Hello,

We sell excavator attachments through dealers to forestry, landscaping and demolition contractors. Our customers with 6 to 12 tonne machines keep asking for a hydraulic timber and sorting grab. It should lift trunks, bundles and loose waste wood while soil and stones fall out. We expect to sell 150 a year. It is a middle-priced product: contractors compare prices, but they return a grab that works loose.

The rated load is 3,000 kg. The jaws should open to at least 1,350 mm at the tips, close in under 2 seconds, and still hold a single 110 mm pole. They must move together, so that a log is drawn to the middle. Please keep the mass under 280 kg and the width along the log under 530 mm, so that it goes down between trailer stakes. Below the rotator it may take up no more than 1,050 mm at any jaw position, because small machines run out of lifting height.

It bolts to the customer's rotator with six M16 screws on a 173 mm circle. The rotator's two oil ports point down inside a 120 mm centre opening and take M18 x 1.5 hose ends with a 24 degree cone. The machine supplies 250 bar and 40 l/min, with no electrics. If a supply line fails or the engine stops, the load must stay gripped. Hoses must burst at no less than four times the supply pressure.

The grab works outdoors all day in mud, bark and rain. Drivers must be able to grease every joint with a hand gun, and a dealer's workshop must be able to change worn joints.

Our shop has lathes, mills, welding bays, thermal cutting, a press brake, rolls and a paint booth. Regular suppliers cover castings, forgings, heat treatment, plating, mouldings and hydraulic parts.

Please send us a proposal.

## Design

Three demands pull against each other: 3,000 kg of grip, a 2 second close on 40 l/min, and only 1,050 mm below the rotator. I start with the jaws, because they set the height.

A closed shell would carry the soil away with the wood, so the jaws are tines. To hold a 110 mm pole they must pass through each other, so one jaw has three tines and the other two. The pivots stand 630 mm apart and the tips open to 1,524 mm. The farthest corner of a tip is 715 mm from its pivot, and the pivots lie 219 mm below the rotator's face. The grab is therefore deepest in mid-swing, at 715 + 219 = 934 mm.

**One cylinder, lying down**

Closing takes the jaws through 116.5 and about 114 degrees. An upright cylinder above the pivots would have 1,050 - 715 = 335 mm for itself and the head. The cylinder I need has 241 mm of dead length, which would leave a stroke of 94 mm at most. To do the same work it would need a bore of about 118 mm, and there would still be no room for the head. Two cylinders, one to a jaw, would double the seals and still need something to keep the jaws in step. So one cylinder lies across the frame, pinned to both jaws, and a timing link beside it ties them together. The link runs from the wide jaw's upper pin to a pin below the narrow jaw's pivot. It keeps the two angles within about 4 degrees of each other.

The bore is caught between speed and grip. At 70 mm, 250 bar pushes with 25 x 3,848 = 96 kN, and 40 l/min moves the piston at 173 mm/s. The 269 mm stroke then takes 1.6 s. A bore of 80 would take 2.0 s and miss the target. A bore of 63 would push with 78 kN and clamp about a fifth less at every log size.

The push acts on levers of 81 mm. When the tips meet, its arm about the pivot is 77 mm, which gives 96 x 0.077 = 7.4 kN m a jaw and 10.5 kN at the tips. Fully shut, the arm is only 30 mm and the torque falls to about 3 kN m.

The 40 mm rod is safe as a strut. Taken as a bare 40 mm bar over the 779 mm between the extended pins, it buckles at 429 kN. The load-holding valve is set to 350 bar, which is 135 kN. At that pressure the barrel, 70 inside and 85 outside, sees 183 MPa round its bore. At the edges of the oil holes it can reach 3 x 183 = 549 MPa, past the 355 at which S355 yields. Before release the barrel needs a stronger steel or a thicker wall, then a pressure-cycle test.

**When one jaw takes everything**

In an even grip each jaw sees 6.4 kN m on average. If one jaw meets a stump alone, the link brings it the other half of the work, and the peak at 250 bar is 15.8 kN m. Forcing that jaw open against the load-holding valve could raise that 350/250 times, to 22 kN m; the steelwork must still be worked out for that, then tested. This case sizes the steelwork. The link is worst off near the shut position, where its arm on the narrow jaw is only 22.5 mm: 3.15 kN m / 0.0225 m gives about 140 kN of push, or 196 kN at 350 bar. A bar of 50 x 25 buckles at 342 kN; at 20 mm thick it would be 175 kN, which is too little.

I would like one long pin through each pivot, but it can't be done. With the jaws shut, the cylinder's axis is 30 mm above the pivot and the barrel's radius is 42.5 mm, so the barrel lies across the wide jaw's pivot axis. At the narrow jaw the rod passes only 13 mm above the axis, which leaves no room for a 50 mm pin either. Each jaw therefore turns on two short 50 mm pins, each held between an outer tine and a lever. I estimate about 139 kN on the narrow jaw's worse pin. Its two bushes give 2 x 24.5 x 50 mm of bearing, so they see 57 MPa before the grease grooves are deducted. That calls for case-hardened 16MnCr5 bushes on induction-hardened 42CrMo4 pins.

The price of the short pins is that the middle levers have no pivot pin and rely on their welds. I estimate 135 MPa in those seams with one jaw bearing alone. At 350 bar that becomes 189 MPa. Their fatigue life has yet to be worked out, and they get strain gauges on the first grab.

The levers are 15 mm plate of 450 HB, cut from the same sheets as the outer tines, and the hardness keeps the pin seats round. The heels of five of the six land on the ends of the belly plate as closing stops, with the piston still 5 mm short of the gland. Opening stops when the piston reaches the base cap.

**Fitting five tines into 476 mm**

The middle tine is one 30 mm plate. The wide jaw's outer tines are 15 mm with a 15 mm doubler outside. On the narrow jaw the outside doubler is only 10 mm thick and stops halfway, and a 15 mm one carries on inside, nearly to the tip. That leaves 5 mm between the jaws where they cross. A 90 x 15 tube and 15 mm web plate tie each jaw together.

The frame has two 12 mm side plates, bent in by 25 degrees under a 20 mm top plate. The rotator flange is let into that plate and stands 1 mm proud, so the rotator bears on bare machined steel. Below, a 12 mm belly plate closes the frame.

**Oil and hoses**

The load-holding valve bolts directly to a pad on the barrel, and a steel pipe leads from the pad to the base end. No hose lies between the trapped oil and the piston. The barrel travels 135 mm along the frame, so the two hoses roll in loops between barrel and link. They are compact two-wire hoses that burst at 1,120 bar. Their smallest allowed bend radius is 65 mm and the tighter loop runs at about 67, so there is little to spare. It must be measured through the whole stroke, and given more room if it falls under 65.

**Making it and taking it apart**

At 150 a year, patterns or dies for these large jaws would be slow to pay back, and plate can be changed overnight. Thick plate is plasma cut, thin plate laser cut, and everything is welded in jigs. Welding pulls the parts, so pivot bores are left with stock and bored in line afterwards. Bosses and the flange are faced in the welded frame. Pins, bushes, piston and gland are turned. Seals, valve, hoses, shims, screws and nipples are bought.

The bushes go in after painting. Cylinder and link are pinned to the wide jaw and fed through the frame with it. The narrow jaw follows, and shim washers set 0.5 mm of float at each side. The rod's pin goes in last: the jaws are swung shut and the rod drawn out until its eye stands beyond the frame's nose. A workshop must do the same to change that pin. The hoses are drawn up through the flange and screwed to the rotator before it is bolted down.

**Against the brief**

- Rated load 3,000 kg: reached, by an estimate with nothing to spare, for round loads of 440 to 550 mm, so not yet shown; missed for thinner and thicker ones. A thinner trunk of green wood, at 1,000 kg/m³, would have to be some 20 m long or more to weigh as much. Without friction or any allowance for jerks in lifting, I estimate 1,400 kg at 100 mm, 2,000 kg at 320 and at 650, and 950 kg at 800, because a round load wedges the tines apart. A trunk of 800 mm would take three times the grip, which no bore can give within 2 s. Before release, the tines must be lengthened within the 1,050 - 934 = 116 mm of depth still free, and the thinnest and thickest trunks that they then hold at 3,000 kg must be put to the buyer. The model still has the shorter tines. A pull test, with an allowance for jerks, must give the figures for the grab's plate, and steelwork, mass, depth and the grip on a 110 mm pole must be worked out again.
- Opening 1,350 mm: met, 1,524.
- Close in 2 s: met, 1.6 s by calculation.
- 110 mm pole: met; the shut jaws leave a circle of 88 mm.
- Jaws together: met, within about 4 degrees.
- Mass 280 kg: 250 kg calculated, without weld metal, oil and hoses. Met if they stay under 30 kg; to be weighed.
- Width 530 mm: met, 476. Depth 1,050 mm: met, 934 at the worst angle.
- Rotator bolts, opening and ports: met in size. In their final place the elbows of both hoses reach past the edge of the 120 mm opening, so the rotator can't come straight down with both hoses on. Tilting it in is to be tried on the first grab; if the elbows still catch, they must be shorter.
- Load held without supply: provided for by the valve, without electrics; to be tested.
- Hose burst at four times supply: met, 1,120 against 1,000 bar.
- Greasing: every joint has its nipple, eight in all; reach with a hand gun is to be tried. There are no lip seals at the pivots. Fresh grease has to push the dirt out, so bush life depends on the driver and is to be tested.
- Joints changeable: met for the pressed bushes and screw-locked pins. The pins' seats in the jaws have no bushes, so a worn one must be welded up and rebored. The buyer must be asked whether dealers can do that; if not, the seats need bushes.
- Sorting: the shut tines leave gaps of 145 mm or more for soil and stones; how much loose wood they keep is to be tried.
- Working loose: screws through the pins, with thread locker, are meant to prevent it; an endurance test must show it.
- Price: not costed; to be done before release.

design.py (build123d, millimetres) builds the pieces and their assembly, and ends with product, the parts list, where each made piece names the folder of its shop programs. Its other words: bodies: what moves as one, the first standing still; joins: how the copies of a body hold; joints: a tree, each at 0 in the pose drawn; stops: copies that meet at the end of a range; loops: pins that close a linkage; cables: drawn only; order: each copy with the way it comes from, and how far; show: about six seconds of the product at work; stands: false if it is held, hung or bolted down; mounted: what a wall, door or bench holds; part_of: the larger machine; carries: the load of its use; yearly: how many are made in a year; spec: the ratings, loads, sizes and flows of such a product; drives: what moves each axis; tools: tool points with their payload. Part 1 of 2:

FILE: design.py
import math

from build123d import *


# ---------------------------------------------------------------- axes
OPENING, HEIGHT, WIDTH, MASS = 1524, 759, 476, 250
PIVOT_X, PIVOT_Z = 315, 540
# Jaw plates are drawn about their pivot: x outward, y up.
CRANK = (-60, 54)                       # cylinder pin, on both jaws
LOW_CRANK = (47, -65)                   # timing link pin on the narrow jaw
TUBE_AT = (107, 56)
SHUT = 116.5                            # the wide jaw's turn to its stop; the tips meet at 66 and the shut jaws leave a circle of 88
BAR, LITRES, PAYLOAD = 250, 40, 3000    # working pressure, flow a minute and rated kg
HOLDING_BAR = 350                       # the load-holding valve's setting
JAW_TORQUE, PEAK_TORQUE = 6400, 15800   # N m on a jaw: the mean of an even grip, and the most, when one jaw bears alone
FIT_UP = 0.2                            # gap between cut plates that are welded
FLOAT = 0.5                             # end float at each thrust washer and shim
LEVER_GAP, EYE_GAP = 2.5, 2             # room for weld pull beside the inner main bushes and the eyes
LEAD, SEAT_LEAD = 1, 0.5                # lead-in chamfers; the small one is for pin seats in plate

# ---------------------------------------------------------------- frame
PLATE, THIN_PLATE, WEB_T = 12, 10, 15
FRAME_Y = 150                           # outer face of the side plates
KNEE_Z, KNEE_ANGLE, KNEE_R, KNEE_K = 660, 25, 36, 0.43
TOP_X, TOP_Y, TOP_T, TOP_CORNER, TOP_ROUND = 133, 109, 20, 14, 12
FLANGE_PROUD = 1                        # the rotator's face stands clear of the paint
TOP_Z = HEIGHT - FLANGE_PROUD - TOP_T
ROOT_FACE, EDGE_STOCK = 2, 1            # the side plate lies so far under the top plate, and is bevelled 45 degrees from there inward
SHOULDER_X, NOSE_R = 140, 52
ARCH_R, ARCH_Z = 1850, 404              # the frame's hollow underside
# Outlines are rows of (x, y, radius), anticlockwise, joined by tangents; a negative radius is hollow.
SIDE_HALF = [(0, ARCH_Z - ARCH_R, -ARCH_R), (236, ARCH_Z + 1, 15), (312, 434, -52), (PIVOT_X, PIVOT_Z, NOSE_R)]
WINDOW = [(0, -400, -906), (106, 533, 32), (0, 330, 258), (-106, 533, 32)]
FLANGE_D, FLANGE_FLATS, FLANGE_T, FLANGE_HOLE = 240, 192, TOP_T + FLANGE_PROUD, 120
FLANGE_BEVEL = 8                        # weld groove round its underside
BOLT_CIRCLE, BOLT_D, BOLTS = 173, 16, 6
END_SLOPE, END_DEPTH = 59, 94
END_ARCH, END_CROWN = (40, 85, -61), (0, 422, -400)
BELLY_X, BELLY_RISE = 226, 8            # the belly plate's ends are the jaws' closing stops
FRAME_BOSS_D = 80
GUSSET_X, GUSSET_LAND = 185, 4

# ---------------------------------------------------------------- jaws
TINE_T, MIDDLE_T, DOUBLER_T, SHORT_DOUBLER_T = 15, 30, 15, 10
KEEPER_T = 18
WIDE_Y = WIDTH / 2 - KEEPER_T - TINE_T  # inner face of the outer tines
PASSING = 5                             # gap between the jaws where they cross
NARROW_Y = WIDE_Y - PASSING - SHORT_DOUBLER_T - TINE_T
TUBE_D, TUBE_WALL, VENT_D, VENT_AT = 90, 15, 5, 60
TIP_X, TIP_R = OPENING / 2 - PIVOT_X, 3
TIP = [(TIP_X + TIP_R, TIP_R - PIVOT_Z, TIP_R), (TIP_X + 14, TIP_R - PIVOT_Z, TIP_R)]
MIDDLE_TIP = [(x + 6, y, r) for x, y, r in TIP]  # set back, to pass the other jaw's tube
BACK, THROAT = (183, -340, 343), (165, -415, -298)
TINE = [(0, 0, 55), (-52, -140, 12), (0, -42, 120), (135, -219, -100), THROAT, *TIP, BACK, (*TUBE_AT, 55)]
MIDDLE_TINE = [(107, 30, 0), (143, -41, -40), (262, -80, 60), (165, -428, -295), *MIDDLE_TIP, BACK, (118, 76, 32), (99, 103, 2), (97, 80, 0)]
DOUBLER_BACK, DOUBLER_THROAT = (*BACK[:2], BACK[2] - 8), (*THROAT[:2], THROAT[2] - 6)  # set in, as a land for the weld
DOUBLER_ROOT = [(112, 79, 24), (152, -70, 40)]
DOUBLER_TIP = [(468, -481, 5), (482, -481, 5)]
LONG_DOUBLER = [*DOUBLER_ROOT, DOUBLER_THROAT, *DOUBLER_TIP, DOUBLER_BACK]
SHORT_DOUBLER = [*DOUBLER_ROOT, DOUBLER_THROAT, (348, -157, 8), (337, -55, 10)]
INNER_DOUBLER = [(304, -134, 8), DOUBLER_THROAT, *DOUBLER_TIP, DOUBLER_BACK, (369, -71, 8)]
KEEPER = [(0, 0, 47), (16, 12, 60), (63, 28, 20), (-22, 33, 15)]
KEEPER_TOP = 48
WEB_SLOPE = 33.5                        # the webs lie along the back of the tines
PRONG, PRONG_W, WEB_ARCH, WEB_WING = 318, 17, (172, 108, -42), 224
HOOP_DEPTH, HOOP_R, HOOP_LEG, HOOP_LAND = 100, 48, 250, 6
LEVER_T, LEVER_Y, MID_LEVER_Y = 15, 107.5, 28.5  # thickness and middle planes of the levers
LEVER_TOP = [(114, 90, 0), (116, 104, 2), (46, -118, 234), (*CRANK, 40)]
LOW_LEVER_TOP = [(95, 88, 0)]
LEVER_NOSE, LOW_LOBE = (0, 0, 45), (*LOW_CRANK, 40)
LEVER_TAIL, HEEL_PAST = 95, 10          # a lever wraps under the tube and runs on along the web; its heel is wider than the stop
ACCESS = (45, -67, 50)                  # hole in the narrow tine's heel: x, y, diameter

# ---------------------------------------------------------------- pins and bushes
MAIN_D, LINK_D, PIN_PLAY, PIN_LEAD = 50, 40, 0.08, 1.5
MAIN_SEAT, MAIN_BUSH = 60, (23, 76, 3)  # seat; the bush's shank length, flange diameter and flange thickness
EYE_SEAT, EYE_BUSH = 46, (26, 58, 2)
GROOVES, GROOVE_R, GROOVE_DEPTH, GROOVE_LAND = 6, 3, 0.8, 4  # grease grooves along each bush, closed toward its flange
WASHER_D, WASHER_T = 62, 2              # DIN 988; each pack is picked from 0.5 to 4 thick at assembly
SHIM_D, SHIM_T = 50, EYE_GAP - FLOAT    # DIN 988, picked likewise; they place barrel and link on the base pin, and the far eyes float
PRESS, BUSH_ROOT = 0.07, 0.7
BUSH_EASE = 0.1                         # a bush's bore is ground over size; pressing it in closes it by 0.05
COLLAR_D, COLLAR_T = 64, 20
# An ISO 4762 screw of class 12.9 passes right through each pin, in double shear, and is threaded into the far wall
# Thread, its length, clearance hole, counterbore, height of the head's seat over the pin's axis, and offset from that axis
KEEPER_LOCK, COLLAR_LOCK = (8, 80, 9, 14, 39, -16), (10, 60, 11, 17, 30, 0)
KEEPER_SPOT = (10, 40)                  # spot face under the keeper: diameter, depth below the pin's axis
PULLER_D, PULLER_L, PULLER_DRILL = 10, 14, (8.5, 19)  # thread for a handle or puller in the 40 pins; the main pins use the nipple's
RECESS_D, RECESS_L = 20, 14
NIPPLE_D, NIPPLE_PITCH, NIPPLE_L = 10, 1, 5.5  # DIN 71412 A, M10 x 1
NIPPLE_TAP, GREASE_AT, GREASE_D = 9, 63, 4
EYE_D, LINK_EYE_D = 72, 80              # the cylinder's eyes, and the timing link's, which are shorter and are pulled harder
GUARD_D, GUARD_BORE, GUARD_H, GUARD_SUNK = 28, 20, 16, 3.5
# Nipples and lock screws lean from upright to where a tool reaches them; the link's nipples keep off its eyes' flanks, which carry the pull
EYE_LEANS, COLLAR_LEANS = (25, 0, 30, -100), (42, -42, -135)
LINK_W, LINK_T = 50, 25
LEVER_OUT, LEVER_IN = LEVER_Y + LEVER_T / 2, LEVER_Y - LEVER_T / 2
CYLINDER_Y = (MID_LEVER_Y - LEVER_Y) / 2
LINK_Y = (MID_LEVER_Y + LEVER_Y) / 2
BOSS_IN = LEVER_OUT + LEVER_GAP + MAIN_BUSH[2]
LONG_BOSS_L, SHORT_BOSS_L = (y - WASHER_T - FLOAT - MAIN_BUSH[2] - BOSS_IN for y in (WIDE_Y, NARROW_Y))
LONG_PIN_L, SHORT_PIN_L = (y + TINE_T + KEEPER_T - LEVER_IN for y in (WIDE_Y, NARROW_Y))
CYLINDER_EYE_L, LINK_EYE_L = (span - LEVER_T - 2 * (EYE_GAP + EYE_BUSH[2]) for span in (LEVER_Y + MID_LEVER_Y, LEVER_Y - MID_LEVER_Y))
BASE_PIN_L = COLLAR_T + 2 * LEVER_OUT
ROD_PIN_L = COLLAR_T + LEVER_Y + MID_LEVER_Y + LEVER_T
LINK_PIN_L = COLLAR_T + LEVER_Y - MID_LEVER_Y + LEVER_T
BASE_PIN = (PIVOT_X + CRANK[0], PIVOT_Z + CRANK[1])
ROD_PIN = (-BASE_PIN[0], BASE_PIN[1])
LINK_PIN = (-PIVOT_X - LOW_CRANK[0], PIVOT_Z + LOW_CRANK[1])
LINK_L = math.dist(BASE_PIN, LINK_PIN)

# ---------------------------------------------------------------- cylinder: z runs from the base pin to the rod pin
BORE, BARREL_D, ROD_D = 70, 85, 40
ROD_GROUND = ROD_D - 0.05               # hard chrome makes up the size
CYLINDER_L = 2 * BASE_PIN[0]
CAP_NECK, CAP_FROM, CAP_CONE, BARREL_FROM, CAP_TO = 56, 15, 44, 50, 56
PISTON_NOSE_D, PISTON_FLATS, PISTON_FROM, PISTON_TO, PISTON_D = 50, 46, 76, 116, 69.6
TAIL_D, TAIL_PITCH, TAIL_FROM, TAIL_TO, SPIGOT_FROM, SPIGOT_D = 27, 2, 58, 90, 96, 28
SPIGOT_GROOVE = (104, 2.65, 24.8)       # grooves: start, width, diameter of the floor
PISTON_SEAL = (94, 4.2, 59)             # ISO 7425-1
PISTON_GUIDES = [(80, 10, 67), (102, 10, 67)]
FULL_STROKE = 274                       # 5 more than the jaws use, so that the piston never strikes the gland
GLAND_FROM = PISTON_TO + FULL_STROKE
GLAND_NOSE_D, GLAND_LAND, GLAND_STEP, GLAND_THREAD_D, GLAND_PITCH = 56, 403, 427, 76, 2
BORE_TO, BARREL_TO, GLAND_TO, GLAND_BORE = 416, 451, 462, 40.4
RELIEF = 4.15
GLAND_RING = (407, 5.4, 65.2)
BACK_UP_T, SCARF, SCARF_GAP = 1.4, 30, 0.1  # the back-up ring lies in that groove, on the O-ring's air side
GLAND_GUIDES = [(394, 10, 43), (442, 10, 43)]
BUFFER, ROD_SEAL, WIPER = (410, 4.2, 50.7), (427, 8, 50), (455, 5, 48)  # ISO 7425-2, 5597 and 6195 A
WIPER_MOUTH, WIPER_L = 45.5, 7.5        # ISO 6195 A: the bore that the wiper's lip stands out through
SPANNER_R, SPANNER_D, SPANNER_L = 33, 6, 7
PISTON_LOCK, GLAND_LOCK = (66, 6), (439, 4)
SLIP = 0.06
VEE_ROOT_D, VEE_HALF = 74, 3            # the groove for the butt weld between cap and barrel
VALVE_TILT, BLOCK_TILT = 204, 45        # from upright toward -y; the valve hangs under the barrel
PIPE_R = 58                             # the pipe's distance from the barrel's axis, as it runs along it
PIPE_D, PIPE_BORE, SOCKET_D, SOCKET_L, OIL_D = 12, 9, 12.2, 5, 8
PIPE_BEND, PIPE_CROSSES, PIPE_CORNER = 24, 300, 84  # bend radius; where it goes round the barrel, and its corner's distance from the axis
PAD_W, PAD_FOOT, PAD_TOP, PAD_FROM, PAD_TO, PAD_PORT = 66, 40, 85, 350, 410, 14
PAD_T, PAD_NECK_D, PAD_NOTCH = 18, 24, 18  # the pad is a plate on a neck; one corner is cut back, so that a torch gets round the neck
PIPE_X, PIPE_Y = -14, PAD_TOP - PAD_T / 2
PIPE_ANGLE = math.degrees(math.atan2(PIPE_X, PIPE_Y))  # the pipe's place in the pad; angles count from the valve
PAD_PORTS = [(PIPE_X, PAD_FROM + PAD_PORT), (0, PAD_TO - PAD_PORT)]
BARREL_PORTS = [(BLOCK_TILT - VALVE_TILT, 71), (0, PAD_PORTS[1][1])]  # angle and place
VALVE_SCREW_D, VALVE_SCREW_L, VALVE_SCREWS = 6, 60, [(x, z) for x in (-26, 26) for z in (376, 403)]
VALVE_H, VALVE_SEAT, VALVE_EDGE = 52, 46, 4
VALVE_PORT_X, VALVE_PORT_Y, PORT_D, PORT_PITCH, PORT_L = 19, PAD_TOP + 37, 16.662, 1.337, 12  # G3/8
SEAL_WASHER = (23, 17, 1.5)             # DIN 7603 A: outside, bore, thickness
BLOCK_W, BLOCK_FOOT, BLOCK_TOP, BLOCK_EDGE = 24, 40, 68, 5

# ---------------------------------------------------------------- hoses
HOSE_D, HOSE_BORE, FERRULE_D, FERRULE_L = 18, 7.5, 23, 36
UNION_D, UNION_PITCH, UNION_FLATS, UNION_HEX, UNION_GRIP = 18, 1.5, 22, 8, 10  # ISO 8434-1, 12 L: M18 x 1.5 with a 24 degree cone
NUT_L, NECK_L, CONE_D, CONE_L = 16, 2, 14.3, 5.4
ELBOW_DROP, ELBOW_R, ELBOW_L = 36, 16, 60
ELBOWS, ELBOW_Z = [(-16, 44), (2, 10)], TOP_Z - 4  # the rotator's two ports, under the flange's hole
HOSE_LOOPS = (190, 167)                 # x at which each hose turns back

PUSH = BAR / 10 * math.pi * BORE ** 2 / 4
SPEED = LITRES / 60 * 1e6 / (math.pi * BORE ** 2 / 4)
SIDES = (-1, 1)
BED = (Align.CENTER, Align.CENTER, Align.MIN)


# ================================================================ helpers
def outline(rows):
    """The face inside a row of circles, joined by their tangents."""
    ways = [math.atan2(b[1] - a[1], b[0] - a[0]) - math.asin((b[2] - a[2]) / math.dist(a[:2], b[:2])) for a, b in zip(rows, rows[1:] + rows[:1])]
    on = lambda row, way: (row[0] + row[2] * math.sin(way), row[1] - row[2] * math.cos(way))
    edges = []
    for k, row in enumerate(rows):
        before, after = ways[k - 1], ways[k]
        if row[2]:
            turn = (after - before) % math.tau if row[2] > 0 else -((before - after) % math.tau)
            edges.append(Edge.make_three_point_arc(on(row, before), on(row, before + turn / 2), on(row, after)))
        edges.append(Edge.make_line(on(row, after), on(rows[(k + 1) % len(rows)], after)))
    return Face(Wire(edges))


def plate(rows, thickness, holes=(), bores=()):
    """A cut plate about z = 0. holes and bores are (x, y, diameter); bores have a lead-in on both sides."""
    with BuildPart() as piece:
        with BuildSketch() as profile:
            add(outline(rows))
            for x, y, d in holes:
                with Locations((x, y)):
                    Circle(d / 2, mode=Mode.SUBTRACT)
        extrude(profile.sketch, amount=thickness / 2, both=True)
        for x, y, d in bores:
            with Locations((x, y, -thickness / 2)):
                add(turned(bore_with_leads(d, thickness)), mode=Mode.SUBTRACT)
    return piece.part


def bore_with_leads(d, length):
    return [(0, 0), (d + 2 * SEAT_LEAD, 0), (d, SEAT_LEAD), (d, length - SEAT_LEAD), (d + 2 * SEAT_LEAD, length), (0, length)]


def turned(points):
    """A solid of revolution about z, from its half section as (diameter, z)."""
    with BuildPart() as piece:
        with BuildSketch(Plane.XZ) as section:
            Polygon(*[(d / 2, z) for d, z in points], align=None)
        revolve(section.sketch, Axis.Z)
    return piece.part


def sleeve(outer, bore, length, edge=LEAD):
    """The half section of a ring with broken edges."""
    return [(bore + 2 * edge, 0), (outer - 2 * edge, 0), (outer, edge), (outer, length - edge), (outer - 2 * edge, length),
            (bore + 2 * edge, length), (bore, length - edge), (bore, edge)]


def groove(row, other):
    """The room of a groove, from its floor to another diameter."""
    z, width, floor = row
    return turned([(floor, z), (other, z), (other, z + width), (floor, z + width)])


def drilling(at, way, d, depth, point=True):
    """The room that a drill leaves, full size to depth; 140 degrees at its point."""
    tip = d / 2 / math.tan(math.radians(70)) if point else 0
    return Plane(at, z_dir=way) * turned([(0, 0), (d, 0), (d, depth), (0, depth + tip)])


# ================================================================ linkage
WIDE, NARROW = 1, -1


def spun(at, angle):
    """A point of a jaw plate when the jaw has shut by an angle."""
    c, s = math.cos(math.radians(angle)), math.sin(math.radians(angle))
    return (at[0] * c + at[1] * s, at[1] * c - at[0] * s)


def swung(jaw, at, angle):
    """The same in the product, as (x, z)."""
    x, y = spun(at, angle)
    return (jaw * (PIVOT_X + x), PIVOT_Z + y)


def zero_of(rising, low=90, high=120):
    while high - low > 1e-6:
        half = (low + high) / 2
        low, high = (half, high) if rising(half) < 0 else (low, half)
    return low


SHUT_BASE_PIN = swung(WIDE, CRANK, SHUT)
NARROW_SHUT = zero_of(lambda angle: LINK_L - math.dist(SHUT_BASE_PIN, swung(NARROW, LOW_CRANK, angle)))
STROKE = round(math.dist(SHUT_BASE_PIN, swung(NARROW, CRANK, NARROW_SHUT)) - CYLINDER_L - 0.005, 2)


# ================================================================ frame
KNEE = math.radians(KNEE_ANGLE)
KNEE_FROM = KNEE_Z - (KNEE_R + PLATE) * math.tan(KNEE / 2)
KNEE_L = KNEE * (KNEE_R + KNEE_K * PLATE)
SHOULDER_Y = FRAME_Y - (TOP_Z - KNEE_Z) * math.tan(KNEE)
ROOT_Y = TOP_Y - ROOT_FACE
SHOULDER_L = (TOP_Z - KNEE_Z) / math.cos(KNEE) - (KNEE_Z - KNEE_FROM) + (SHOULDER_Y - ROOT_Y) * math.sin(KNEE) + EDGE_STOCK
FLAT_TOP = KNEE_FROM + KNEE_L + SHOULDER_L


def side_blank():
    """The side plate in the flat."""
    with BuildSketch() as blank:
        add(outline([*SIDE_HALF, (SHOULDER_X, FLAT_TOP, 0), (-SHOULDER_X, FLAT_TOP, 0), *[(-x, y, r) for x, y, r in SIDE_HALF[:0:-1]]]))
        add(outline(WINDOW), mode=Mode.SUBTRACT)
        with Locations((PIVOT_X, PIVOT_Z), (-PIVOT_X, PIVOT_Z)):
            Circle(FRAME_BOSS_D / 2 + FIT_UP, mode=Mode.SUBTRACT)
    return blank.sketch


def make_side_plate():
    """The outer face lies on z = 0; the shoulder leans in, toward +z."""
    blank = side_blank()
    wall = split(blank, Plane.XZ.offset(-KNEE_FROM), Keep.TOP)
    shoulder = split(blank, Plane.XZ.offset(-KNEE_FROM - KNEE_L), Keep.BOTTOM)
    wide, narrow = wall.vertices().sort_by(Axis.Y)[-1].X, shoulder.bounding_box().max.X
    knee = Axis((0, KNEE_FROM, KNEE_R + PLATE), (1, 0, 0))
    across = Plane((0, KNEE_FROM, PLATE / 2), x_dir=(1, 0, 0), z_dir=(0, 1, 0))
    with BuildPart() as bend:
        revolve(across * Face.make_rect(2 * abs(wide) + 2, PLATE), knee, KNEE_ANGLE)
        loft([(across * Face.make_rect(2 * (abs(wide) + (narrow - abs(wide)) * k / 4), PLATE + 4)).rotate(knee, KNEE_ANGLE * k / 4) for k in range(-1, 6)], mode=Mode.INTERSECT)
    with BuildPart() as piece:
        extrude(wall, amount=PLATE, dir=(0, 0, 1))
        add(bend.part)
        extrude(shoulder.translate((0, -KNEE_L, 0)).rotate(knee, KNEE_ANGLE), amount=PLATE, dir=(0, -math.sin(KNEE), math.cos(KNEE)))
        with BuildSketch(Plane.YZ) as weld_edge:  # a level land under the top plate, and the bevel inside
            root = FRAME_Y - ROOT_Y
            Polygon((TOP_Z, 0), (HEIGHT, 0), (HEIGHT, root + PLATE), (TOP_Z - PLATE, root + PLATE), (TOP_Z, root), align=None)
        extrude(weld_edge.sketch, amount=PIVOT_X, both=True, mode=Mode.SUBTRACT)
    return piece.part


def flange_outline(gap):
    with BuildSketch() as shape:
        Circle(FLANGE_D / 2 + gap)
        Rectangle(2 * FLANGE_D, FLANGE_FLATS + 2 * gap, mode=Mode.INTERSECT)
    return shape.sketch


def make_top_plate():
    with BuildPart() as piece:
        with BuildSketch():
            RectangleRounded(2 * TOP_X, 2 * TOP_Y, TOP_CORNER)
            add(flange_outline(FIT_UP), mode=Mode.SUBTRACT)
        extrude(amount=TOP_T / 2, both=True)
        fillet(piece.faces().sort_by(Axis.Z)[-1].outer_wire().edges(), TOP_ROUND)
    return piece.part


def make_rotator_flange():
    with BuildPart() as piece:
        with BuildSketch():
            add(flange_outline(0))
            Circle(FLANGE_HOLE / 2, mode=Mode.SUBTRACT)
            with PolarLocations(BOLT_CIRCLE / 2, BOLTS):
                Circle(BOLT_D / 2, mode=Mode.SUBTRACT)
        extrude(amount=FLANGE_T / 2, both=True)
        chamfer(piece.faces().sort_by(Axis.Z)[0].outer_wire().edges(), FLANGE_BEVEL)
    return piece.part


def make_end_plate():
    """y runs down the slope from the top plate's lower corner; the edges follow the leaning sides."""
    top = SHOULDER_Y - THIN_PLATE * math.cos(math.radians(END_SLOPE)) * math.tan(KNEE) - PLATE / math.cos(KNEE) - FIT_UP
    foot = top + END_DEPTH * math.sin(math.radians(END_SLOPE)) * math.tan(KNEE)
    half = [(top, 0, 0), (foot, END_DEPTH, 0), (foot - 6, END_DEPTH + 3, 0), END_ARCH]
    return plate([*half, END_CROWN, *[(-x, y, r) for x, y, r in half[::-1]]], THIN_PLATE)


BELLY_R = ARCH_R + BELLY_RISE
BELLY_ANGLE = 2 * math.degrees(math.asin(BELLY_X / BELLY_R))
BELLY_W = 2 * (FRAME_Y - PLATE - FIT_UP)


def make_belly_plate():
    """Rolled to the frame's arch; it starts at x = 0 and curls toward +z."""
    with BuildPart() as piece:
        with BuildSketch(Plane.YZ):
            with Locations((0, PLATE / 2)):
                Rectangle(BELLY_W, PLATE)
        revolve(axis=Axis((0, 0, BELLY_R + PLATE), (0, -1, 0)), revolution_arc=BELLY_ANGLE)
    return piece.part


def make_long_boss():
    return turned(sleeve(FRAME_BOSS_D, MAIN_SEAT, LONG_BOSS_L))


def make_short_boss():
    return turned(sleeve(FRAME_BOSS_D, MAIN_SEAT, SHORT_BOSS_L))


def gusset(boss_length):
    reach, high = PIVOT_X - FRAME_BOSS_D / 2 - GUSSET_X, BOSS_IN + boss_length - FRAME_Y - 2
    return plate([(0, 0, 0), (reach, 0, 0), (reach, GUSSET_LAND, 0), (GUSSET_LAND, high, 0), (0, high, 0)], WEB_T)


def make_wide_gusset():
    return gusset(LONG_BOSS_L)


def make_narrow_gusset():
    return gusset(SHORT_BOSS_L)


# ================================================================ jaws
SADDLE = (*TUBE_AT, TUBE_D + 2 * FIT_UP)
PIVOT_BORE, CRANK_BORE, LOW_BORE = (0, 0, MAIN_D), (*CRANK, LINK_D), (*LOW_CRANK, LINK_D)


def make_wide_tine():
    return plate(TINE, TINE_T, bores=[PIVOT_BORE])


def make_narrow_tine():
    """The hole in the heel lets the timing link's pin through."""
    return plate(TINE, TINE_T, [ACCESS], [PIVOT_BORE])


def make_middle_tine():
    return plate(MIDDLE_TINE, MIDDLE_T, [SADDLE])


def make_long_doubler():
    return plate(LONG_DOUBLER, DOUBLER_T)


def make_short_doubler():
    return plate(SHORT_DOUBLER, SHORT_DOUBLER_T)


def make_inner_doubler():
    return plate(INNER_DOUBLER, DOUBLER_T)


def cross_tube(half):
    with BuildPart() as piece:
        with BuildSketch():
            Circle(TUBE_D / 2)
            Circle(TUBE_D / 2 - TUBE_WALL, mode=Mode.SUBTRACT)
        extrude(amount=half, both=True)
        add(drilling((0, -TUBE_D / 2, VENT_AT), (0, 1, 0), VENT_D, TUBE_WALL + 2), mode=Mode.SUBTRACT)  # vent
    return piece.part


def make_wide_tube():
    return cross_tube(WIDE_Y)


def make_narrow_tube():
    return cross_tube(NARROW_Y)


def make_arched_web():
    """x runs from the tube's axis toward the tips, y from the middle tine to an outer one."""
    root, inner, outer = TUBE_D / 2, MIDDLE_T / 2, WIDE_Y
    rows = [(root, inner, 0), (PRONG, inner, 0), (PRONG - 8, inner + PRONG_W - 8, 8), WEB_ARCH, (WEB_WING - 6, outer - 16, 6), (WEB_WING, outer, 0), (root, outer, 0)]
    return plate(rows, WEB_T)


def make_hoop_web():
    """Cut back in the middle, where the other jaw's middle tine passes."""
    root, side = TUBE_D / 2, NARROW_Y
    half = [(HOOP_DEPTH + HOOP_R, side - HOOP_R - 18, -HOOP_R), (HOOP_LEG, side - HOOP_LAND, 0), (HOOP_LEG, side, 0), (root, side, 0)]
    return plate([*half, *[(x, -y, r) for x, y, r in half[::-1]]], WEB_T)


def lever(rows, shut, bores):
    """Below its own rows a lever has a heel, which lands flat on the belly plate's end when the jaw has shut, and a tail under the web."""
    end = math.radians(BELLY_ANGLE / 2)
    heel = [spun((r * math.sin(end) - PIVOT_X, ARCH_Z - ARCH_R + r * math.cos(end) - PIVOT_Z), -shut) for r in (BELLY_R + PLATE + HEEL_PAST, BELLY_R - HEEL_PAST)]
    tail = [spun((along, -WEB_T / 2), WEB_SLOPE) for along in (LEVER_TAIL, TUBE_D / 4)]
    return plate([*rows, *[(x, y, 0) for x, y in heel], *[(TUBE_AT[0] + x, TUBE_AT[1] + y, 0) for x, y in tail]], LEVER_T, [SADDLE], bores)


def make_lever():
    return lever([*LEVER_TOP, LEVER_NOSE], SHUT, [PIVOT_BORE, CRANK_BORE])


def make_middle_lever():
    """Between the barrel's eye and the link's. Both cross the pivot's axis as the jaws shut, so no main pin can reach it."""
    return lever([*LEVER_TOP, LEVER_NOSE], SHUT, [CRANK_BORE])


def make_double_lever():
    """The narrow jaw's middle lever takes the rod above the pivot and the timing link below it."""
    return lever([*LEVER_TOP, LOW_LOBE], NARROW_SHUT, [CRANK_BORE, LOW_BORE])


def make_low_lever():
    return lever([*LOW_LEVER_TOP, LEVER_NOSE, LOW_LOBE], NARROW_SHUT, [PIVOT_BORE, LOW_BORE])


def lock_hole(top, lock, z):
    """Counterbore and clearance hole of a lock screw from +y, and its thread in the far wall."""
    d, _, clearance, counterbore, seat, x = lock
    return [drilling((x, top, z), (0, -1, 0), size, depth, False) for size, depth in ((counterbore, top - seat), (clearance, top), (d, 2 * top))]


def make_keeper_boss():
    with BuildPart() as piece:
        add(plate(KEEPER, KEEPER_T, bores=[PIVOT_BORE]))
        add(lock_hole(KEEPER_TOP, KEEPER_LOCK, 0), mode=Mode.SUBTRACT)
        add(drilling((KEEPER_LOCK[5], -KEEPER_SPOT[1], 0), (0, -1, 0), KEEPER_SPOT[0], KEEPER_T, False), mode=Mode.SUBTRACT)
    return piece.part


def make_pin_collar():
    with BuildPart() as piece:
        add(turned(sleeve(COLLAR_D, LINK_D, COLLAR_T)))
        add(lock_hole(COLLAR_D / 2, COLLAR_LOCK, COLLAR_T / 2), mode=Mode.SUBTRACT)
    return piece.part


# ================================================================ pins, bushes, eyes and link
def pin_section(d, length):
    d -= PIN_PLAY
    return [(0, 0), (d - 2 * PIN_LEAD, 0), (d, PIN_LEAD), (d, length - PIN_LEAD), (d - 2 * PIN_LEAD, length), (0, length)]


def pin(d, length, lock_at, lock):
    """z runs in from the locked end; the lock screw passes through along y."""
    with BuildPart() as piece:
        add(turned(pin_section(d, length)))
        add(drilling((lock[5], d / 2, lock_at), (0, -1, 0), lock[2], d, False), mode=Mode.SUBTRACT)
    return piece.part


def crank_pin(length):
    """A handle in the far end puts it in and turns it; the lock screw's hole has a lead-in."""
    hole = COLLAR_LOCK[2]
    with BuildPart() as piece:
        add(pin(LINK_D, length, COLLAR_T / 2, COLLAR_LOCK))
        with Locations(Plane((0, LINK_D / 2 - PIN_LEAD, COLLAR_T / 2), z_dir=(0, 1, 0))):
            Cone(hole / 2, hole / 2 + PIN_LEAD, PIN_LEAD, align=BED, mode=Mode.SUBTRACT)
        add([drilling((0, 0, length), (0, 0, -1), PULLER_D, PULLER_L, False), drilling((0, 0, length), (0, 0, -1), *PULLER_DRILL)], mode=Mode.SUBTRACT)
    return piece.part


def main_pin(length):
    """Grease goes from the nipple in the recess to the gap between the two bushes."""
    with BuildPart() as piece:
        add(pin(MAIN_D, length, KEEPER_T / 2, KEEPER_LOCK))
        add(drilling((0, 0, 0), (0, 0, 1), RECESS_D, RECESS_L, False), mode=Mode.SUBTRACT)
        add(drilling((0, 0, RECESS_L), (0, 0, 1), NIPPLE_D, NIPPLE_TAP, False), mode=Mode.SUBTRACT)
        add(drilling((0, 0, 0), (0, 0, 1), NIPPLE_D - NIPPLE_PITCH, GREASE_AT + GREASE_D), mode=Mode.SUBTRACT)
        add(drilling((0, MAIN_D / 2, GREASE_AT), (0, -1, 0), GREASE_D, MAIN_D / 2), mode=Mode.SUBTRACT)
    return piece.part


def make_long_main_pin():
    return main_pin(LONG_PIN_L)


def make_short_main_pin():
    return main_pin(SHORT_PIN_L)


def make_base_pin():
    return crank_pin(BASE_PIN_L)


def make_rod_pin():
    return crank_pin(ROD_PIN_L)


def make_link_pin():
    return crank_pin(LINK_PIN_L)


def bush_section(bore, seat, sizes):
    """The flange bears on z = 0, the shank points to +z."""
    length, flange, thick = sizes
    bore, seat = bore + BUSH_EASE, seat + PRESS
    return [(bore + 2 * LEAD, -thick), (flange, -thick), (flange, 0), (seat + 2 * BUSH_ROOT, 0), (seat, BUSH_ROOT), (seat, length - 2 * LEAD),
            (seat - LEAD, length), (bore + LEAD, length), (bore, length - LEAD / 2), (bore, LEAD - thick)]


def groove_centre(bore, sizes):
    """Distance from the axis, and z, of the middle of a grease groove's round end."""
    return (bore + BUSH_EASE) / 2 + GROOVE_DEPTH - GROOVE_R, GROOVE_LAND + GROOVE_R - sizes[2]


def bush(bore, seat, sizes):
    """The grooves take grease from the gap between two bushes into the loaded side."""
    r, z = groove_centre(bore, sizes)
    with BuildPart() as way:
        with BuildSketch(Plane.XZ) as section:
            with Locations((0, z + sizes[0] / 2)):
                SlotCenterToCenter(sizes[0], 2 * GROOVE_R, rotation=90)
            split(bisect_by=Plane.YZ, keep=Keep.BOTTOM)
        revolve(section.sketch, Axis.Z)
    with BuildPart() as piece:
        add(turned(bush_section(bore, seat, sizes)))
        with PolarLocations(r, GROOVES, start_angle=180 / GROOVES):
            add(way.part, mode=Mode.SUBTRACT)
    return piece.part


def make_main_bush():
    return bush(MAIN_D, MAIN_SEAT, MAIN_BUSH)


def make_eye_bush():
    return bush(LINK_D, EYE_SEAT, EYE_BUSH)


def eye(d, length):
    """A bushed eye, with a seat for the guard ring and a nipple's thread on +y."""
    with BuildPart() as piece:
        add(turned(sleeve(d, EYE_SEAT, length)))
        add(drilling((0, d / 2, length / 2), (0, -1, 0), GUARD_D, GUARD_SUNK, False), mode=Mode.SUBTRACT)
        add(drilling((0, d / 2, length / 2), (0, -1, 0), NIPPLE_D, d / 2, False), mode=Mode.SUBTRACT)
    return piece.part


def make_cylinder_eye():
    return eye(EYE_D, CYLINDER_EYE_L)


def make_link_eye():
    return eye(LINK_EYE_D, LINK_EYE_L)


def make_nipple_guard():
    return turned(sleeve(GUARD_D - FIT_UP, GUARD_BORE, GUARD_H, LEAD / 2))


def make_link_bar():
    x, y = LINK_EYE_D / 2 - 7, LINK_W / 2
    rows = [(x, -y, 0), (LINK_L - x, -y, 0), (LINK_L - x, y, 0), (x, y, 0)]
    return plate(rows, LINK_T, [(at, 0, LINK_EYE_D + 2 * FIT_UP) for at in (0, LINK_L)])


# ================================================================ cylinder
def cap_section():
    return [(0, CAP_FROM), (CAP_NECK, CAP_FROM), (BARREL_D, CAP_CONE), (BARREL_D, BARREL_FROM - VEE_HALF), (VEE_ROOT_D, BARREL_FROM),
            (BORE - FIT_UP, BARREL_FROM), (BORE - FIT_UP, CAP_TO - LEAD), (BORE - FIT_UP - 2 * LEAD, CAP_TO), (0, CAP_TO)]


def make_base_cap():
    with BuildPart() as piece:
        add(turned(cap_section()))
        Cylinder(EYE_D / 2, 2 * BARREL_D, rotation=(0, 90, 0), mode=Mode.SUBTRACT)
    return piece.part


def barrel_mouth():
    """From the open end inward: thread, relief, and the seals' lead-in."""
    d = GLAND_THREAD_D
    return [(d + LEAD, BARREL_TO), (d, BARREL_TO - LEAD / 2), (d, GLAND_STEP - 1), (d + 0.4, GLAND_STEP - 1), (d + 0.4, GLAND_STEP - 1 - RELIEF),
            (BORE + 3, GLAND_STEP - 1 - RELIEF), (BORE, BORE_TO)]


def round_barrel(angle):
    return (math.sin(math.radians(angle)), math.cos(math.radians(angle)), 0)


def make_barrel():
    """+y points to the valve."""
    with BuildPart() as piece:
        add(turned([(BORE, BARREL_FROM), (VEE_ROOT_D, BARREL_FROM), (BARREL_D, BARREL_FROM + VEE_HALF), (BARREL_D, BARREL_TO), *barrel_mouth()]))
        for angle, z in BARREL_PORTS:
            add(drilling((0, 0, z), round_barrel(angle), OIL_D, BARREL_D), mode=Mode.SUBTRACT)
        add(drilling((0, 0, GLAND_LOCK[0]), (0, -1, 0), GLAND_LOCK[1], BARREL_D), mode=Mode.SUBTRACT)
    return piece.part


def make_valve_pad():
    """One port leads to the base pipe's socket, the other through the neck into the barrel's rod end. Oil gets under the neck's foot only."""
    top = Plane.XZ.offset(-PAD_TOP)
    with BuildPart() as piece:
        with BuildSketch(top):
            with Locations((0, PAD_FROM)):
                Rectangle(PAD_W, PAD_TO - PAD_FROM, align=(Align.CENTER, Align.MIN))
                Rectangle(PAD_W, PAD_NOTCH, align=(Align.MIN, Align.MIN), mode=Mode.SUBTRACT)
        extrude(amount=PAD_T)
        with BuildSketch(top):
            with Locations(PAD_PORTS[1]):
                Circle(PAD_NECK_D / 2)
        extrude(amount=PAD_TOP - PAD_FOOT)
        Cylinder(BARREL_D / 2, PAD_TO, align=BED, mode=Mode.SUBTRACT)
        for (x, z), depth in zip(PAD_PORTS, (PAD_TOP - PIPE_Y, PAD_TOP)):
            add(drilling((x, PAD_TOP, z), (0, -1, 0), OIL_D, depth), mode=Mode.SUBTRACT)
        add(drilling((PIPE_X, PIPE_Y, PAD_FROM), (0, 0, 1), PIPE_BORE, PAD_PORT + OIL_D / 2 + 1), mode=Mode.SUBTRACT)
        add(drilling((PIPE_X, PIPE_Y, PAD_FROM), (0, 0, 1), SOCKET_D, SOCKET_L, False), mode=Mode.SUBTRACT)
        for x, z in VALVE_SCREWS:
            add(drilling((x, PAD_TOP, z), (0, -1, 0), VALVE_SCREW_D, PAD_T, False), mode=Mode.SUBTRACT)
    return piece.part


def make_port_block():
    """Turns a pipe's oil down into the barrel; z = 0 is the port."""
    with BuildPart() as piece:
        with BuildSketch():
            with Locations((0, BLOCK_FOOT)):
                Rectangle(BLOCK_W, BLOCK_TOP - BLOCK_FOOT, align=(Align.CENTER, Align.MIN))
            Circle(BARREL_D / 2, mode=Mode.SUBTRACT)
        extrude(amount=BLOCK_W / 2, both=True)
        chamfer(piece.edges().filter_by(Axis.Z).group_by(Axis.Y)[-1], BLOCK_EDGE)  # a lever passes here
        add(drilling((0, 0, 0), (0, 1, 0), OIL_D, PIPE_R), mode=Mode.SUBTRACT)
        add(drilling((0, PIPE_R, -BLOCK_W / 2), (0, 0, 1), PIPE_BORE, BLOCK_W / 2 + OIL_D / 2 + 1), mode=Mode.SUBTRACT)
        add(drilling((0, PIPE_R, -BLOCK_W / 2), (0, 0, 1), SOCKET_D, SOCKET_L, False), mode=Mode.SUBTRACT)
    return piece.part


def pipe_corners():
    """From the port block along the barrel, round it, and into the pad."""
    angle, port = BARREL_PORTS[0]
    rows = [(angle, PIPE_R, port + BLOCK_W / 2 - SOCKET_L), (angle, PIPE_R, PIPE_CROSSES), ((angle + PIPE_ANGLE) / 2, PIPE_CORNER, PIPE_CROSSES)]
    return [Vector(round_barrel(a)) * r + Vector(0, 0, z) for a, r, z in rows] + [Vector(PIPE_X, PIPE_Y, z) for z in (PIPE_CROSSES, PAD_FROM + SOCKET_L)]


def bent_tube(corners, radius, bore):
    with BuildPart() as piece:
        with BuildLine() as path:
            FilletPolyline(*corners, radius=radius)
        with BuildSketch(Plane(corners[0], z_dir=corners[1] - corners[0])) as section:
            Circle(PIPE_D / 2)
            Circle(bore / 2, mode=Mode.SUBTRACT)
        sweep(section.sketch, path.wire())
    return piece.part


def make_base_pipe():
    return bent_tube(pipe_corners(), PIPE_BEND, PIPE_BORE)


ROD_TO = CYLINDER_L - EYE_D / 2 + 5
TAIL_RELIEF = (TAIL_TO, SPIGOT_FROM - TAIL_TO, TAIL_D - 3)


def rod_section():
    """Thread, spigot and shoulder for the piston, with a lead-in for the gland's seals."""
    spigot = SPIGOT_D - SLIP
    return [(0, TAIL_FROM), (TAIL_D - 3, TAIL_FROM), (TAIL_D, TAIL_FROM + 1.5), (TAIL_D, SPIGOT_FROM), (spigot, SPIGOT_FROM + 2), (spigot, PISTON_TO),
            (ROD_D - 2, PISTON_TO), (ROD_GROUND, PISTON_TO + 4), (ROD_GROUND, ROD_TO), (0, ROD_TO)]


def make_rod():
    with BuildPart() as piece:
        add(turned(rod_section()))
        add([groove(TAIL_RELIEF, ROD_D), groove(SPIGOT_GROOVE, ROD_D)], mode=Mode.SUBTRACT)
        with Locations((0, 0, CYLINDER_L)):
            Cylinder(EYE_D / 2, 2 * ROD_D, rotation=(0, 90, 0), mode=Mode.SUBTRACT)
    return piece.part


def piston_outside():
    return [(PISTON_NOSE_D - 2 * LEAD, CAP_TO), (PISTON_NOSE_D, CAP_TO + LEAD), (PISTON_NOSE_D, PISTON_FROM), (PISTON_D - 2 * LEAD, PISTON_FROM),
            (PISTON_D, PISTON_FROM + LEAD), (PISTON_D, PISTON_TO - LEAD), (PISTON_D - 2 * LEAD, PISTON_TO)]


def piston_inside():
    return [(SPIGOT_D + LEAD, PISTON_TO), (SPIGOT_D, PISTON_TO - 2), (SPIGOT_D, TAIL_TO), (TAIL_D, TAIL_TO), (TAIL_D, CAP_TO)]


def make_piston():
    with BuildPart() as piece:
        add(turned(piston_outside() + piston_inside()))
        add([groove(row, BARREL_D) for row in (PISTON_SEAL, *PISTON_GUIDES)], mode=Mode.SUBTRACT)
        with Locations([(side * (PISTON_FLATS / 2 + 5), 0, CAP_TO) for side in (1, -1)]):  # spanner flats
            Box(10, PISTON_NOSE_D, PISTON_FROM - CAP_TO, align=BED, mode=Mode.SUBTRACT)
        add(drilling((0, 0, PISTON_LOCK[0]), (0, 1, 0), PISTON_LOCK[1], PISTON_NOSE_D), mode=Mode.SUBTRACT)
    return piece.part


GLAND_RELIEF = (BARREL_TO - RELIEF, RELIEF, GLAND_THREAD_D - 3)


def gland_outside():
    land, d = BORE - SLIP, GLAND_THREAD_D
    return [(GLAND_NOSE_D - 2 * LEAD, GLAND_FROM), (GLAND_NOSE_D, GLAND_FROM + LEAD), (GLAND_NOSE_D, GLAND_LAND), (land - 2 * LEAD, GLAND_LAND), (land, GLAND_LAND + LEAD),
            (land, GLAND_STEP), (d - 3, GLAND_STEP), (d, GLAND_STEP + 1.5), (d, BARREL_TO), (BARREL_D, BARREL_TO), (BARREL_D, GLAND_TO - 2), (BARREL_D - 4, GLAND_TO)]


def gland_inside():
    return [(WIPER_MOUTH + LEAD, GLAND_TO), (WIPER_MOUTH, GLAND_TO - LEAD / 2), (WIPER_MOUTH, WIPER[0] + LEAD), (GLAND_BORE, WIPER[0] + LEAD),
            (GLAND_BORE, GLAND_FROM + LEAD), (GLAND_BORE + 2 * LEAD, GLAND_FROM)]


def make_gland():
    with BuildPart() as piece:
        add(turned(gland_outside() + gland_inside()))
        add([groove(row, 2 * BARREL_D) for row in (GLAND_RING, GLAND_RELIEF)], mode=Mode.SUBTRACT)
        add([groove(row, ROD_D / 2) for row in (*GLAND_GUIDES, BUFFER, ROD_SEAL, WIPER)], mode=Mode.SUBTRACT)
        for side in (1, -1):  # for a pin spanner
            add(drilling((side * SPANNER_R, 0, GLAND_TO), (0, 0, -1), SPANNER_D, SPANNER_L), mode=Mode.SUBTRACT)
    return piece.part


# ================================================================ bought parts
def seal(row, runs_on, squeeze):
    """A seal as moulded: its heel lies in the groove, its crest stands past the face that it runs on."""
    z, width, floor = row
    crest = runs_on + squeeze * (runs_on - floor)
    waist, a, b = (floor + runs_on) / 2, z + 0.05 * width, z + 0.95 * width
    return turned([(floor, a + width / 5), (waist, a), (crest, z + 0.4 * width), (crest, z + 0.6 * width), (waist, b), (floor, b - width / 5)])


def make_piston_seal():
    return seal(PISTON_SEAL, BORE, 0.18)


def make_rod_seal():
    return seal(ROD_SEAL, ROD_D, 0.18)


def make_buffer_ring():
    return seal(BUFFER, ROD_D, 0.18)


def make_wiper():
    """Its heel snaps into the groove, and its lip stands out through the gland's mouth."""
    z, width, floor = WIPER
    a, b, lip = z + 0.05 * width, z + 0.95 * width, ROD_D - 0.18 * (floor - ROD_D)
    return turned([(floor, a + 1), (floor - 2, a), (ROD_D + 2, a), (ROD_D + 2, b - 1), (lip, z + WIPER_L - 1), (lip, z + WIPER_L), (ROD_D + 1, z + WIPER_L),
                   (WIPER_MOUTH - 1, b), (floor, b)])


def guide_ring(row, runs_on):
    """A split strip, about z = 0."""
    _, width, floor = row
    face = runs_on + math.copysign(SLIP, floor - runs_on)
    with BuildPart() as piece:
        with BuildSketch():
            Circle(max(floor, face) / 2)
            Circle(min(floor, face) / 2, mode=Mode.SUBTRACT)
            Rectangle(BORE, 2, align=(Align.MIN, Align.CENTER), mode=Mode.SUBTRACT)
        extrude(amount=width / 2 - 0.15, both=True)
    return piece.part


def make_piston_guide():
    return guide_ring(PISTON_GUIDES[0], BORE)


def make_rod_guide():
    return guide_ring(GLAND_GUIDES[0], ROD_D)


def o_ring(bore, cord):
    with BuildPart() as piece:
        Torus((bore + cord) / 2, cord / 2)
    return piece.part


def make_gland_o_ring():
    return o_ring(65, 3)


def make_back_up_ring():
    """A flat ring with a scarf cut, about z = 0."""
    with BuildPart() as piece:
        with BuildSketch():
            Circle(BORE / 2)
            Circle(GLAND_RING[2] / 2, mode=Mode.SUBTRACT)
        extrude(amount=BACK_UP_T / 2, both=True)
        Box(BORE, 4 * BACK_UP_T, SCARF_GAP, rotation=(SCARF, 0, 0), align=(Align.MIN, Align.CENTER, Align.CENTER), mode=Mode.SUBTRACT)
    return piece.part


def make_piston_o_ring():
    return o_ring(25, 2)


def make_port_o_ring():
    return o_ring(10, 2)


def screw(d, length, head, key):
    """ISO 4762, or ISO 4026 without a head."""
    with BuildPart() as piece:
        crown = [(head, 0), (head, 0.9 * d), (0.9 * head, d), (0, d)] if head else [(0, 0)]
        add(turned([(0, -length), (d - 1.2, -length), (d, 0.6 - length), (d, 0), *crown]))
        with BuildSketch(Plane.XY.offset(d if head else 0)):
            RegularPolygon(key / 2, 6, major_radius=False)
        extrude(amount=-0.5 * d, mode=Mode.SUBTRACT)
    return piece.part


def make_keeper_screw():
    return screw(*KEEPER_LOCK[:2], 13, 6)


def make_collar_screw():
    return screw(*COLLAR_LOCK[:2], 16, 8)


def make_valve_screw():
    return screw(VALVE_SCREW_D, VALVE_SCREW_L, 10, 5)


def make_piston_set_screw():
    return screw(PISTON_LOCK[1], 10, 0, 3)


def make_gland_set_screw():
    return screw(GLAND_LOCK[1], GLAND_LOCK[1], 0, 2)


def fitting(section, flats, start, length, bore):
    """A turned fitting with a hexagon and a hole right through."""
    with BuildPart() as piece:
        add(turned([(bore, section[0][1]), *section, (bore, section[-1][1])]))
        with BuildSketch(Plane.XY.offset(start)):
            RegularPolygon(flats / 2, 6, major_radius=False, rotation=30)
            Circle(bore / 2, mode=Mode.SUBTRACT)
        extrude(amount=length)
    return piece.part


def make_grease_nipple():
    return fitting([(NIPPLE_D, -NIPPLE_L), (NIPPLE_D, 3), (6, 4), (4.8, 6), (6.5, 8), (4.5, 10.5)], 11, 0, 3, 2)


def ferrule(start):
    return [(FERRULE_D - 6, start), (FERRULE_D - 2, start + 2), (FERRULE_D, start + 4), (FERRULE_D, start + FERRULE_L)]


STUD_L = UNION_HEX + 1 + UNION_GRIP
HOSE_END_L = NUT_L + NECK_L + FERRULE_L


def make_hose_stud():
    cone = [(CONE_D, STUD_L), (PIPE_D, STUD_L - CONE_L)]
    return fitting([(PORT_D, -PORT_L), (PORT_D, UNION_HEX), (UNION_D, UNION_HEX), (UNION_D, STUD_L), *cone], UNION_FLATS, 0, UNION_HEX, HOSE_BORE)


def make_sealing_washer():
    return turned(sleeve(*SEAL_WASHER, 0.1))


def swivel_nut(tail):
    """Its mouth lies on z = 0; the nut draws the sealing cone into the stud."""
    with BuildPart() as piece:
        add(fitting([(UNION_D, 0), (UNION_D, NUT_L), (PIPE_D, NUT_L), (PIPE_D, NUT_L + NECK_L), *tail], UNION_FLATS, 0, NUT_L, HOSE_BORE))
        Cylinder(UNION_D / 2, UNION_GRIP, align=BED, mode=Mode.SUBTRACT)
        add(turned([(HOSE_BORE, UNION_GRIP - CONE_L), (PIPE_D, UNION_GRIP - CONE_L), (CONE_D, UNION_GRIP), (HOSE_BORE, UNION_GRIP)]))
    return piece.part


def make_hose_union():
    return swivel_nut(ferrule(NUT_L + NECK_L))


def make_hose_elbow():
    """The hose leaves along +x."""
    start = ELBOW_L - FERRULE_L
    with BuildPart() as piece:
        add(swivel_nut([]))
        add(bent_tube([Vector(0, 0, NUT_L + NECK_L), Vector(0, 0, ELBOW_DROP), Vector(start, 0, ELBOW_DROP)], ELBOW_R, HOSE_BORE))
        with Locations(Plane((0, 0, ELBOW_DROP), z_dir=(1, 0, 0))):
            add(turned([(HOSE_BORE, start), *ferrule(start), (HOSE_BORE, ELBOW_L)]))
    return piece.part


def make_thrust_washer():
    return turned(sleeve(WASHER_D, MAIN_D + 0.2, WASHER_T, 0.2))


def make_eye_shim():
    return turned(sleeve(SHIM_D, LINK_D + 0.2, SHIM_T, 0.2))

def make_holding_valve():
    """Flange-mounted. The closing port feeds the base end through the cartridge; the opening port feeds the rod end and pilots the cartridge."""
    top, up, down, along = PAD_TOP + VALVE_H, (0, 1, 0), (0, -1, 0), (0, 0, 1)
    cartridge, floor, gallery = PAD_TOP + 18, PAD_FROM + PORT_L + 6, VALVE_PORT_X - OIL_D / 2
    with BuildPart() as piece:
        with Locations((0, PAD_TOP + VALVE_H / 2, PAD_FROM)):
            Box(PAD_W, VALVE_H, PAD_TO - PAD_FROM, align=BED)
        chamfer(piece.edges().filter_by(Axis.Z).group_by(Axis.Y)[-1], VALVE_EDGE)
        with BuildSketch(Plane((PIPE_X, cartridge, PAD_TO))):
            RegularPolygon(11, 6, major_radius=False)
        extrude(amount=14)
        for x, z in VALVE_SCREWS:
            add([drilling((x, top, z), down, 11, VALVE_H - VALVE_SEAT, False), drilling((x, top, z), down, 6.6, VALVE_H)], mode=Mode.SUBTRACT)
        for (x, z), side, high, turn in zip(PAD_PORTS, SIDES, (cartridge, VALVE_PORT_Y), (floor + 10, PAD_PORTS[1][1])):
            add([drilling((x, PAD_TOP, z), up, 14.2, 1.5, False), drilling((x, PAD_TOP, z), up, OIL_D, high - PAD_TOP)], mode=Mode.SUBTRACT)
            add(drilling((side * VALVE_PORT_X, VALVE_PORT_Y, PAD_FROM), along, PORT_D, floor - PAD_FROM, False), mode=Mode.SUBTRACT)
            add(drilling((side * gallery, VALVE_PORT_Y, floor - 1), along, OIL_D, turn - floor + 4), mode=Mode.SUBTRACT)
        add(drilling((PIPE_X, VALVE_PORT_Y + 5, floor + 10), down, OIL_D + 1, VALVE_PORT_Y - cartridge + 5), mode=Mode.SUBTRACT)
        add(drilling((PIPE_X, cartridge, PAD_FROM + 8), along, 14, 26), mode=Mode.SUBTRACT)
        add(drilling((gallery + 5, VALVE_PORT_Y, PAD_PORTS[1][1]), (-1, 0, 0), OIL_D + 1, gallery + 10), mode=Mode.SUBTRACT)
    return piece.part


# ================================================================ places
def frame_at(origin, x, z):
    return Plane(origin, x_dir=x, z_dir=z).location


def on_jaw(jaw, y):
    """A jaw plate whose middle lies at y."""
    return frame_at((jaw * PIVOT_X, y, PIVOT_Z), (jaw, 0, 0), (0, -jaw, 0))


def across(at, y, way, lean=0):
    """A round piece at (x, z) whose axis runs along y; its own y points up, or leans toward +x."""
    return Location((at[0], y, at[1]), (0, lean, 0)) * frame_at((0, 0, 0), (-way, 0, 0), (0, way, 0))


def pivot(jaw):
    return (jaw * PIVOT_X, PIVOT_Z)


def radial(place, r, z):
    """A screw or nipple that stands on a round piece's +y."""
    return place * Location((0, r, z), (-90, 0, 0))


TUBE, WEB = Location((*TUBE_AT, 0)), Location((*TUBE_AT, 0), (0, 0, -WEB_SLOPE))
CYLINDER = frame_at((BASE_PIN[0], CYLINDER_Y, BASE_PIN[1]), (0, -1, 0), (-1, 0, 0))
VALVE = CYLINDER * Rot(0, 0, -VALVE_TILT)
LINK_SLOPE = math.degrees(math.atan2(BASE_PIN[1] - LINK_PIN[1], BASE_PIN[0] - LINK_PIN[0]))
CYLINDER_EYES = [across(at, CYLINDER_Y - CYLINDER_EYE_L / 2, 1, lean) for at, lean in zip((BASE_PIN, ROD_PIN), EYE_LEANS[:2])]
LINK_EYES = [across(at, LINK_Y - LINK_EYE_L / 2, 1, lean) for at, lean in zip((BASE_PIN, LINK_PIN), EYE_LEANS[2:])]
EYES = [(place, CYLINDER_EYE_L) for place in CYLINDER_EYES] + [(place, LINK_EYE_L) for place in LINK_EYES]
GUARD_SEATS = [radial(place, d / 2 - GUARD_SUNK, length / 2) for (place, length), d in zip(EYES, (EYE_D, EYE_D, LINK_EYE_D, LINK_EYE_D))]
BOSSES = [(across(pivot(jaw), side * BOSS_IN, side), length) for jaw, length in ((WIDE, LONG_BOSS_L), (NARROW, SHORT_BOSS_L)) for side in SIDES]
MAIN_PINS = [across(pivot(jaw), side * (LEVER_IN + length), -side, 0 if side == jaw else 180) for jaw, length in ((WIDE, LONG_PIN_L), (NARROW, SHORT_PIN_L)) for side in SIDES]
TINES = [(jaw, side, y) for jaw, y in ((WIDE, WIDE_Y), (NARROW, NARROW_Y)) for side in SIDES]
KEEPERS = [on_jaw(jaw, side * (y + TINE_T + KEEPER_T / 2)) for jaw, side, y in TINES]
COLLARS = [across(at, y - COLLAR_T, 1, lean) for at, y, lean in zip((BASE_PIN, ROD_PIN, LINK_PIN), (-LEVER_OUT, -LEVER_OUT, MID_LEVER_Y - LEVER_T / 2), COLLAR_LEANS)]
PORT_PLACES = [VALVE * Location((side * VALVE_PORT_X, VALVE_PORT_Y, PAD_FROM), (180, 0, 0)) for side in SIDES]
STUD_PLACES = [place * Pos(0, 0, SEAL_WASHER[2]) for place in PORT_PLACES]
UNION_PLACES = [place * Pos(0, 0, STUD_L - UNION_GRIP) for place in STUD_PLACES]
ELBOW_PLACES = [Location((x, y, ELBOW_Z), (180, 0, 0)) for x, y in ELBOWS]
END_PLATE = Location((TOP_X, 0, TOP_Z), (0, END_SLOPE, 0)) * Rot(0, 0, -90) * Pos(0, 0, THIN_PLATE / 2)
BELLY = Location((0, 0, ARCH_Z - ARCH_R), (0, -BELLY_ANGLE / 2, 0)) * Location((0, 0, BELLY_R + PLATE), (180, 0, 0))


def both_ends(seats):
    return [end for place, length in seats for end in (place, place * Location((0, 0, length), (180, 0, 0)))]


def middle(row):
    return CYLINDER * Pos(0, 0, row[0] + row[1] / 2)


if __name__ == "__main__":
    assembly = Compound(children=[
        *[frame_at((0, side * FRAME_Y, 0), (side, 0, 0), (0, -side, 0)) * make_side_plate() for side in SIDES],  # Side plate
        Location((0, 0, TOP_Z + TOP_T / 2)) * make_top_plate(),  # Top plate-1
        Location((0, 0, HEIGHT - FLANGE_T / 2)) * make_rotator_flange(),  # Rotator flange-1
        *[Rot(0, 0, turn) * END_PLATE * make_end_plate() for turn in (0, 180)],  # End plate
        BELLY * make_belly_plate(),  # Belly plate-1
        *[place * make_long_boss() for place, _ in BOSSES[:2]],  # Long boss
        *[place * make_short_boss() for place, _ in BOSSES[2:]],  # Short boss
        *[frame_at((PIVOT_X - FRAME_BOSS_D / 2, side * FRAME_Y, PIVOT_Z), (-1, 0, 0), (0, 0, -side)) * make_wide_gusset() for side in SIDES],  # Wide gusset
        *[frame_at((FRAME_BOSS_D / 2 - PIVOT_X, side * FRAME_Y, PIVOT_Z), (1, 0, 0), (0, 0, side)) * make_narrow_gusset() for side in SIDES],  # Narrow gusset
        *[place * make_main_bush() for place in both_ends(BOSSES)],  # Main bush
        *[place * make_hose_elbow() for place in ELBOW_PLACES],  # Hose elbow

        on_jaw(WIDE, 0) * TUBE * make_wide_tube(),  # Wide tube-1
        *[on_jaw(WIDE, side * (WIDE_Y + TINE_T / 2)) * make_wide_tine() for side in SIDES],  # Wide tine
        on_jaw(WIDE, 0) * make_middle_tine(),  # Middle tine-1
        *[on_jaw(WIDE, side * (WIDE_Y + TINE_T + DOUBLER_T / 2)) * make_long_doubler() for side in SIDES],  # Long doubler
        *[on_jaw(WIDE, 0) * WEB * Rot(-90 * side, 0, 0) * make_arched_web() for side in SIDES],  # Arched web
        on_jaw(NARROW, 0) * TUBE * make_narrow_tube(),  # Narrow tube-1
        *[on_jaw(NARROW, side * (NARROW_Y + TINE_T / 2)) * make_narrow_tine() for side in SIDES],  # Narrow tine
        *[on_jaw(NARROW, side * (NARROW_Y + TINE_T + SHORT_DOUBLER_T / 2)) * make_short_doubler() for side in SIDES],  # Short doubler
        *[on_jaw(NARROW, side * (NARROW_Y - DOUBLER_T / 2)) * make_inner_doubler() for side in SIDES],  # Inner doubler
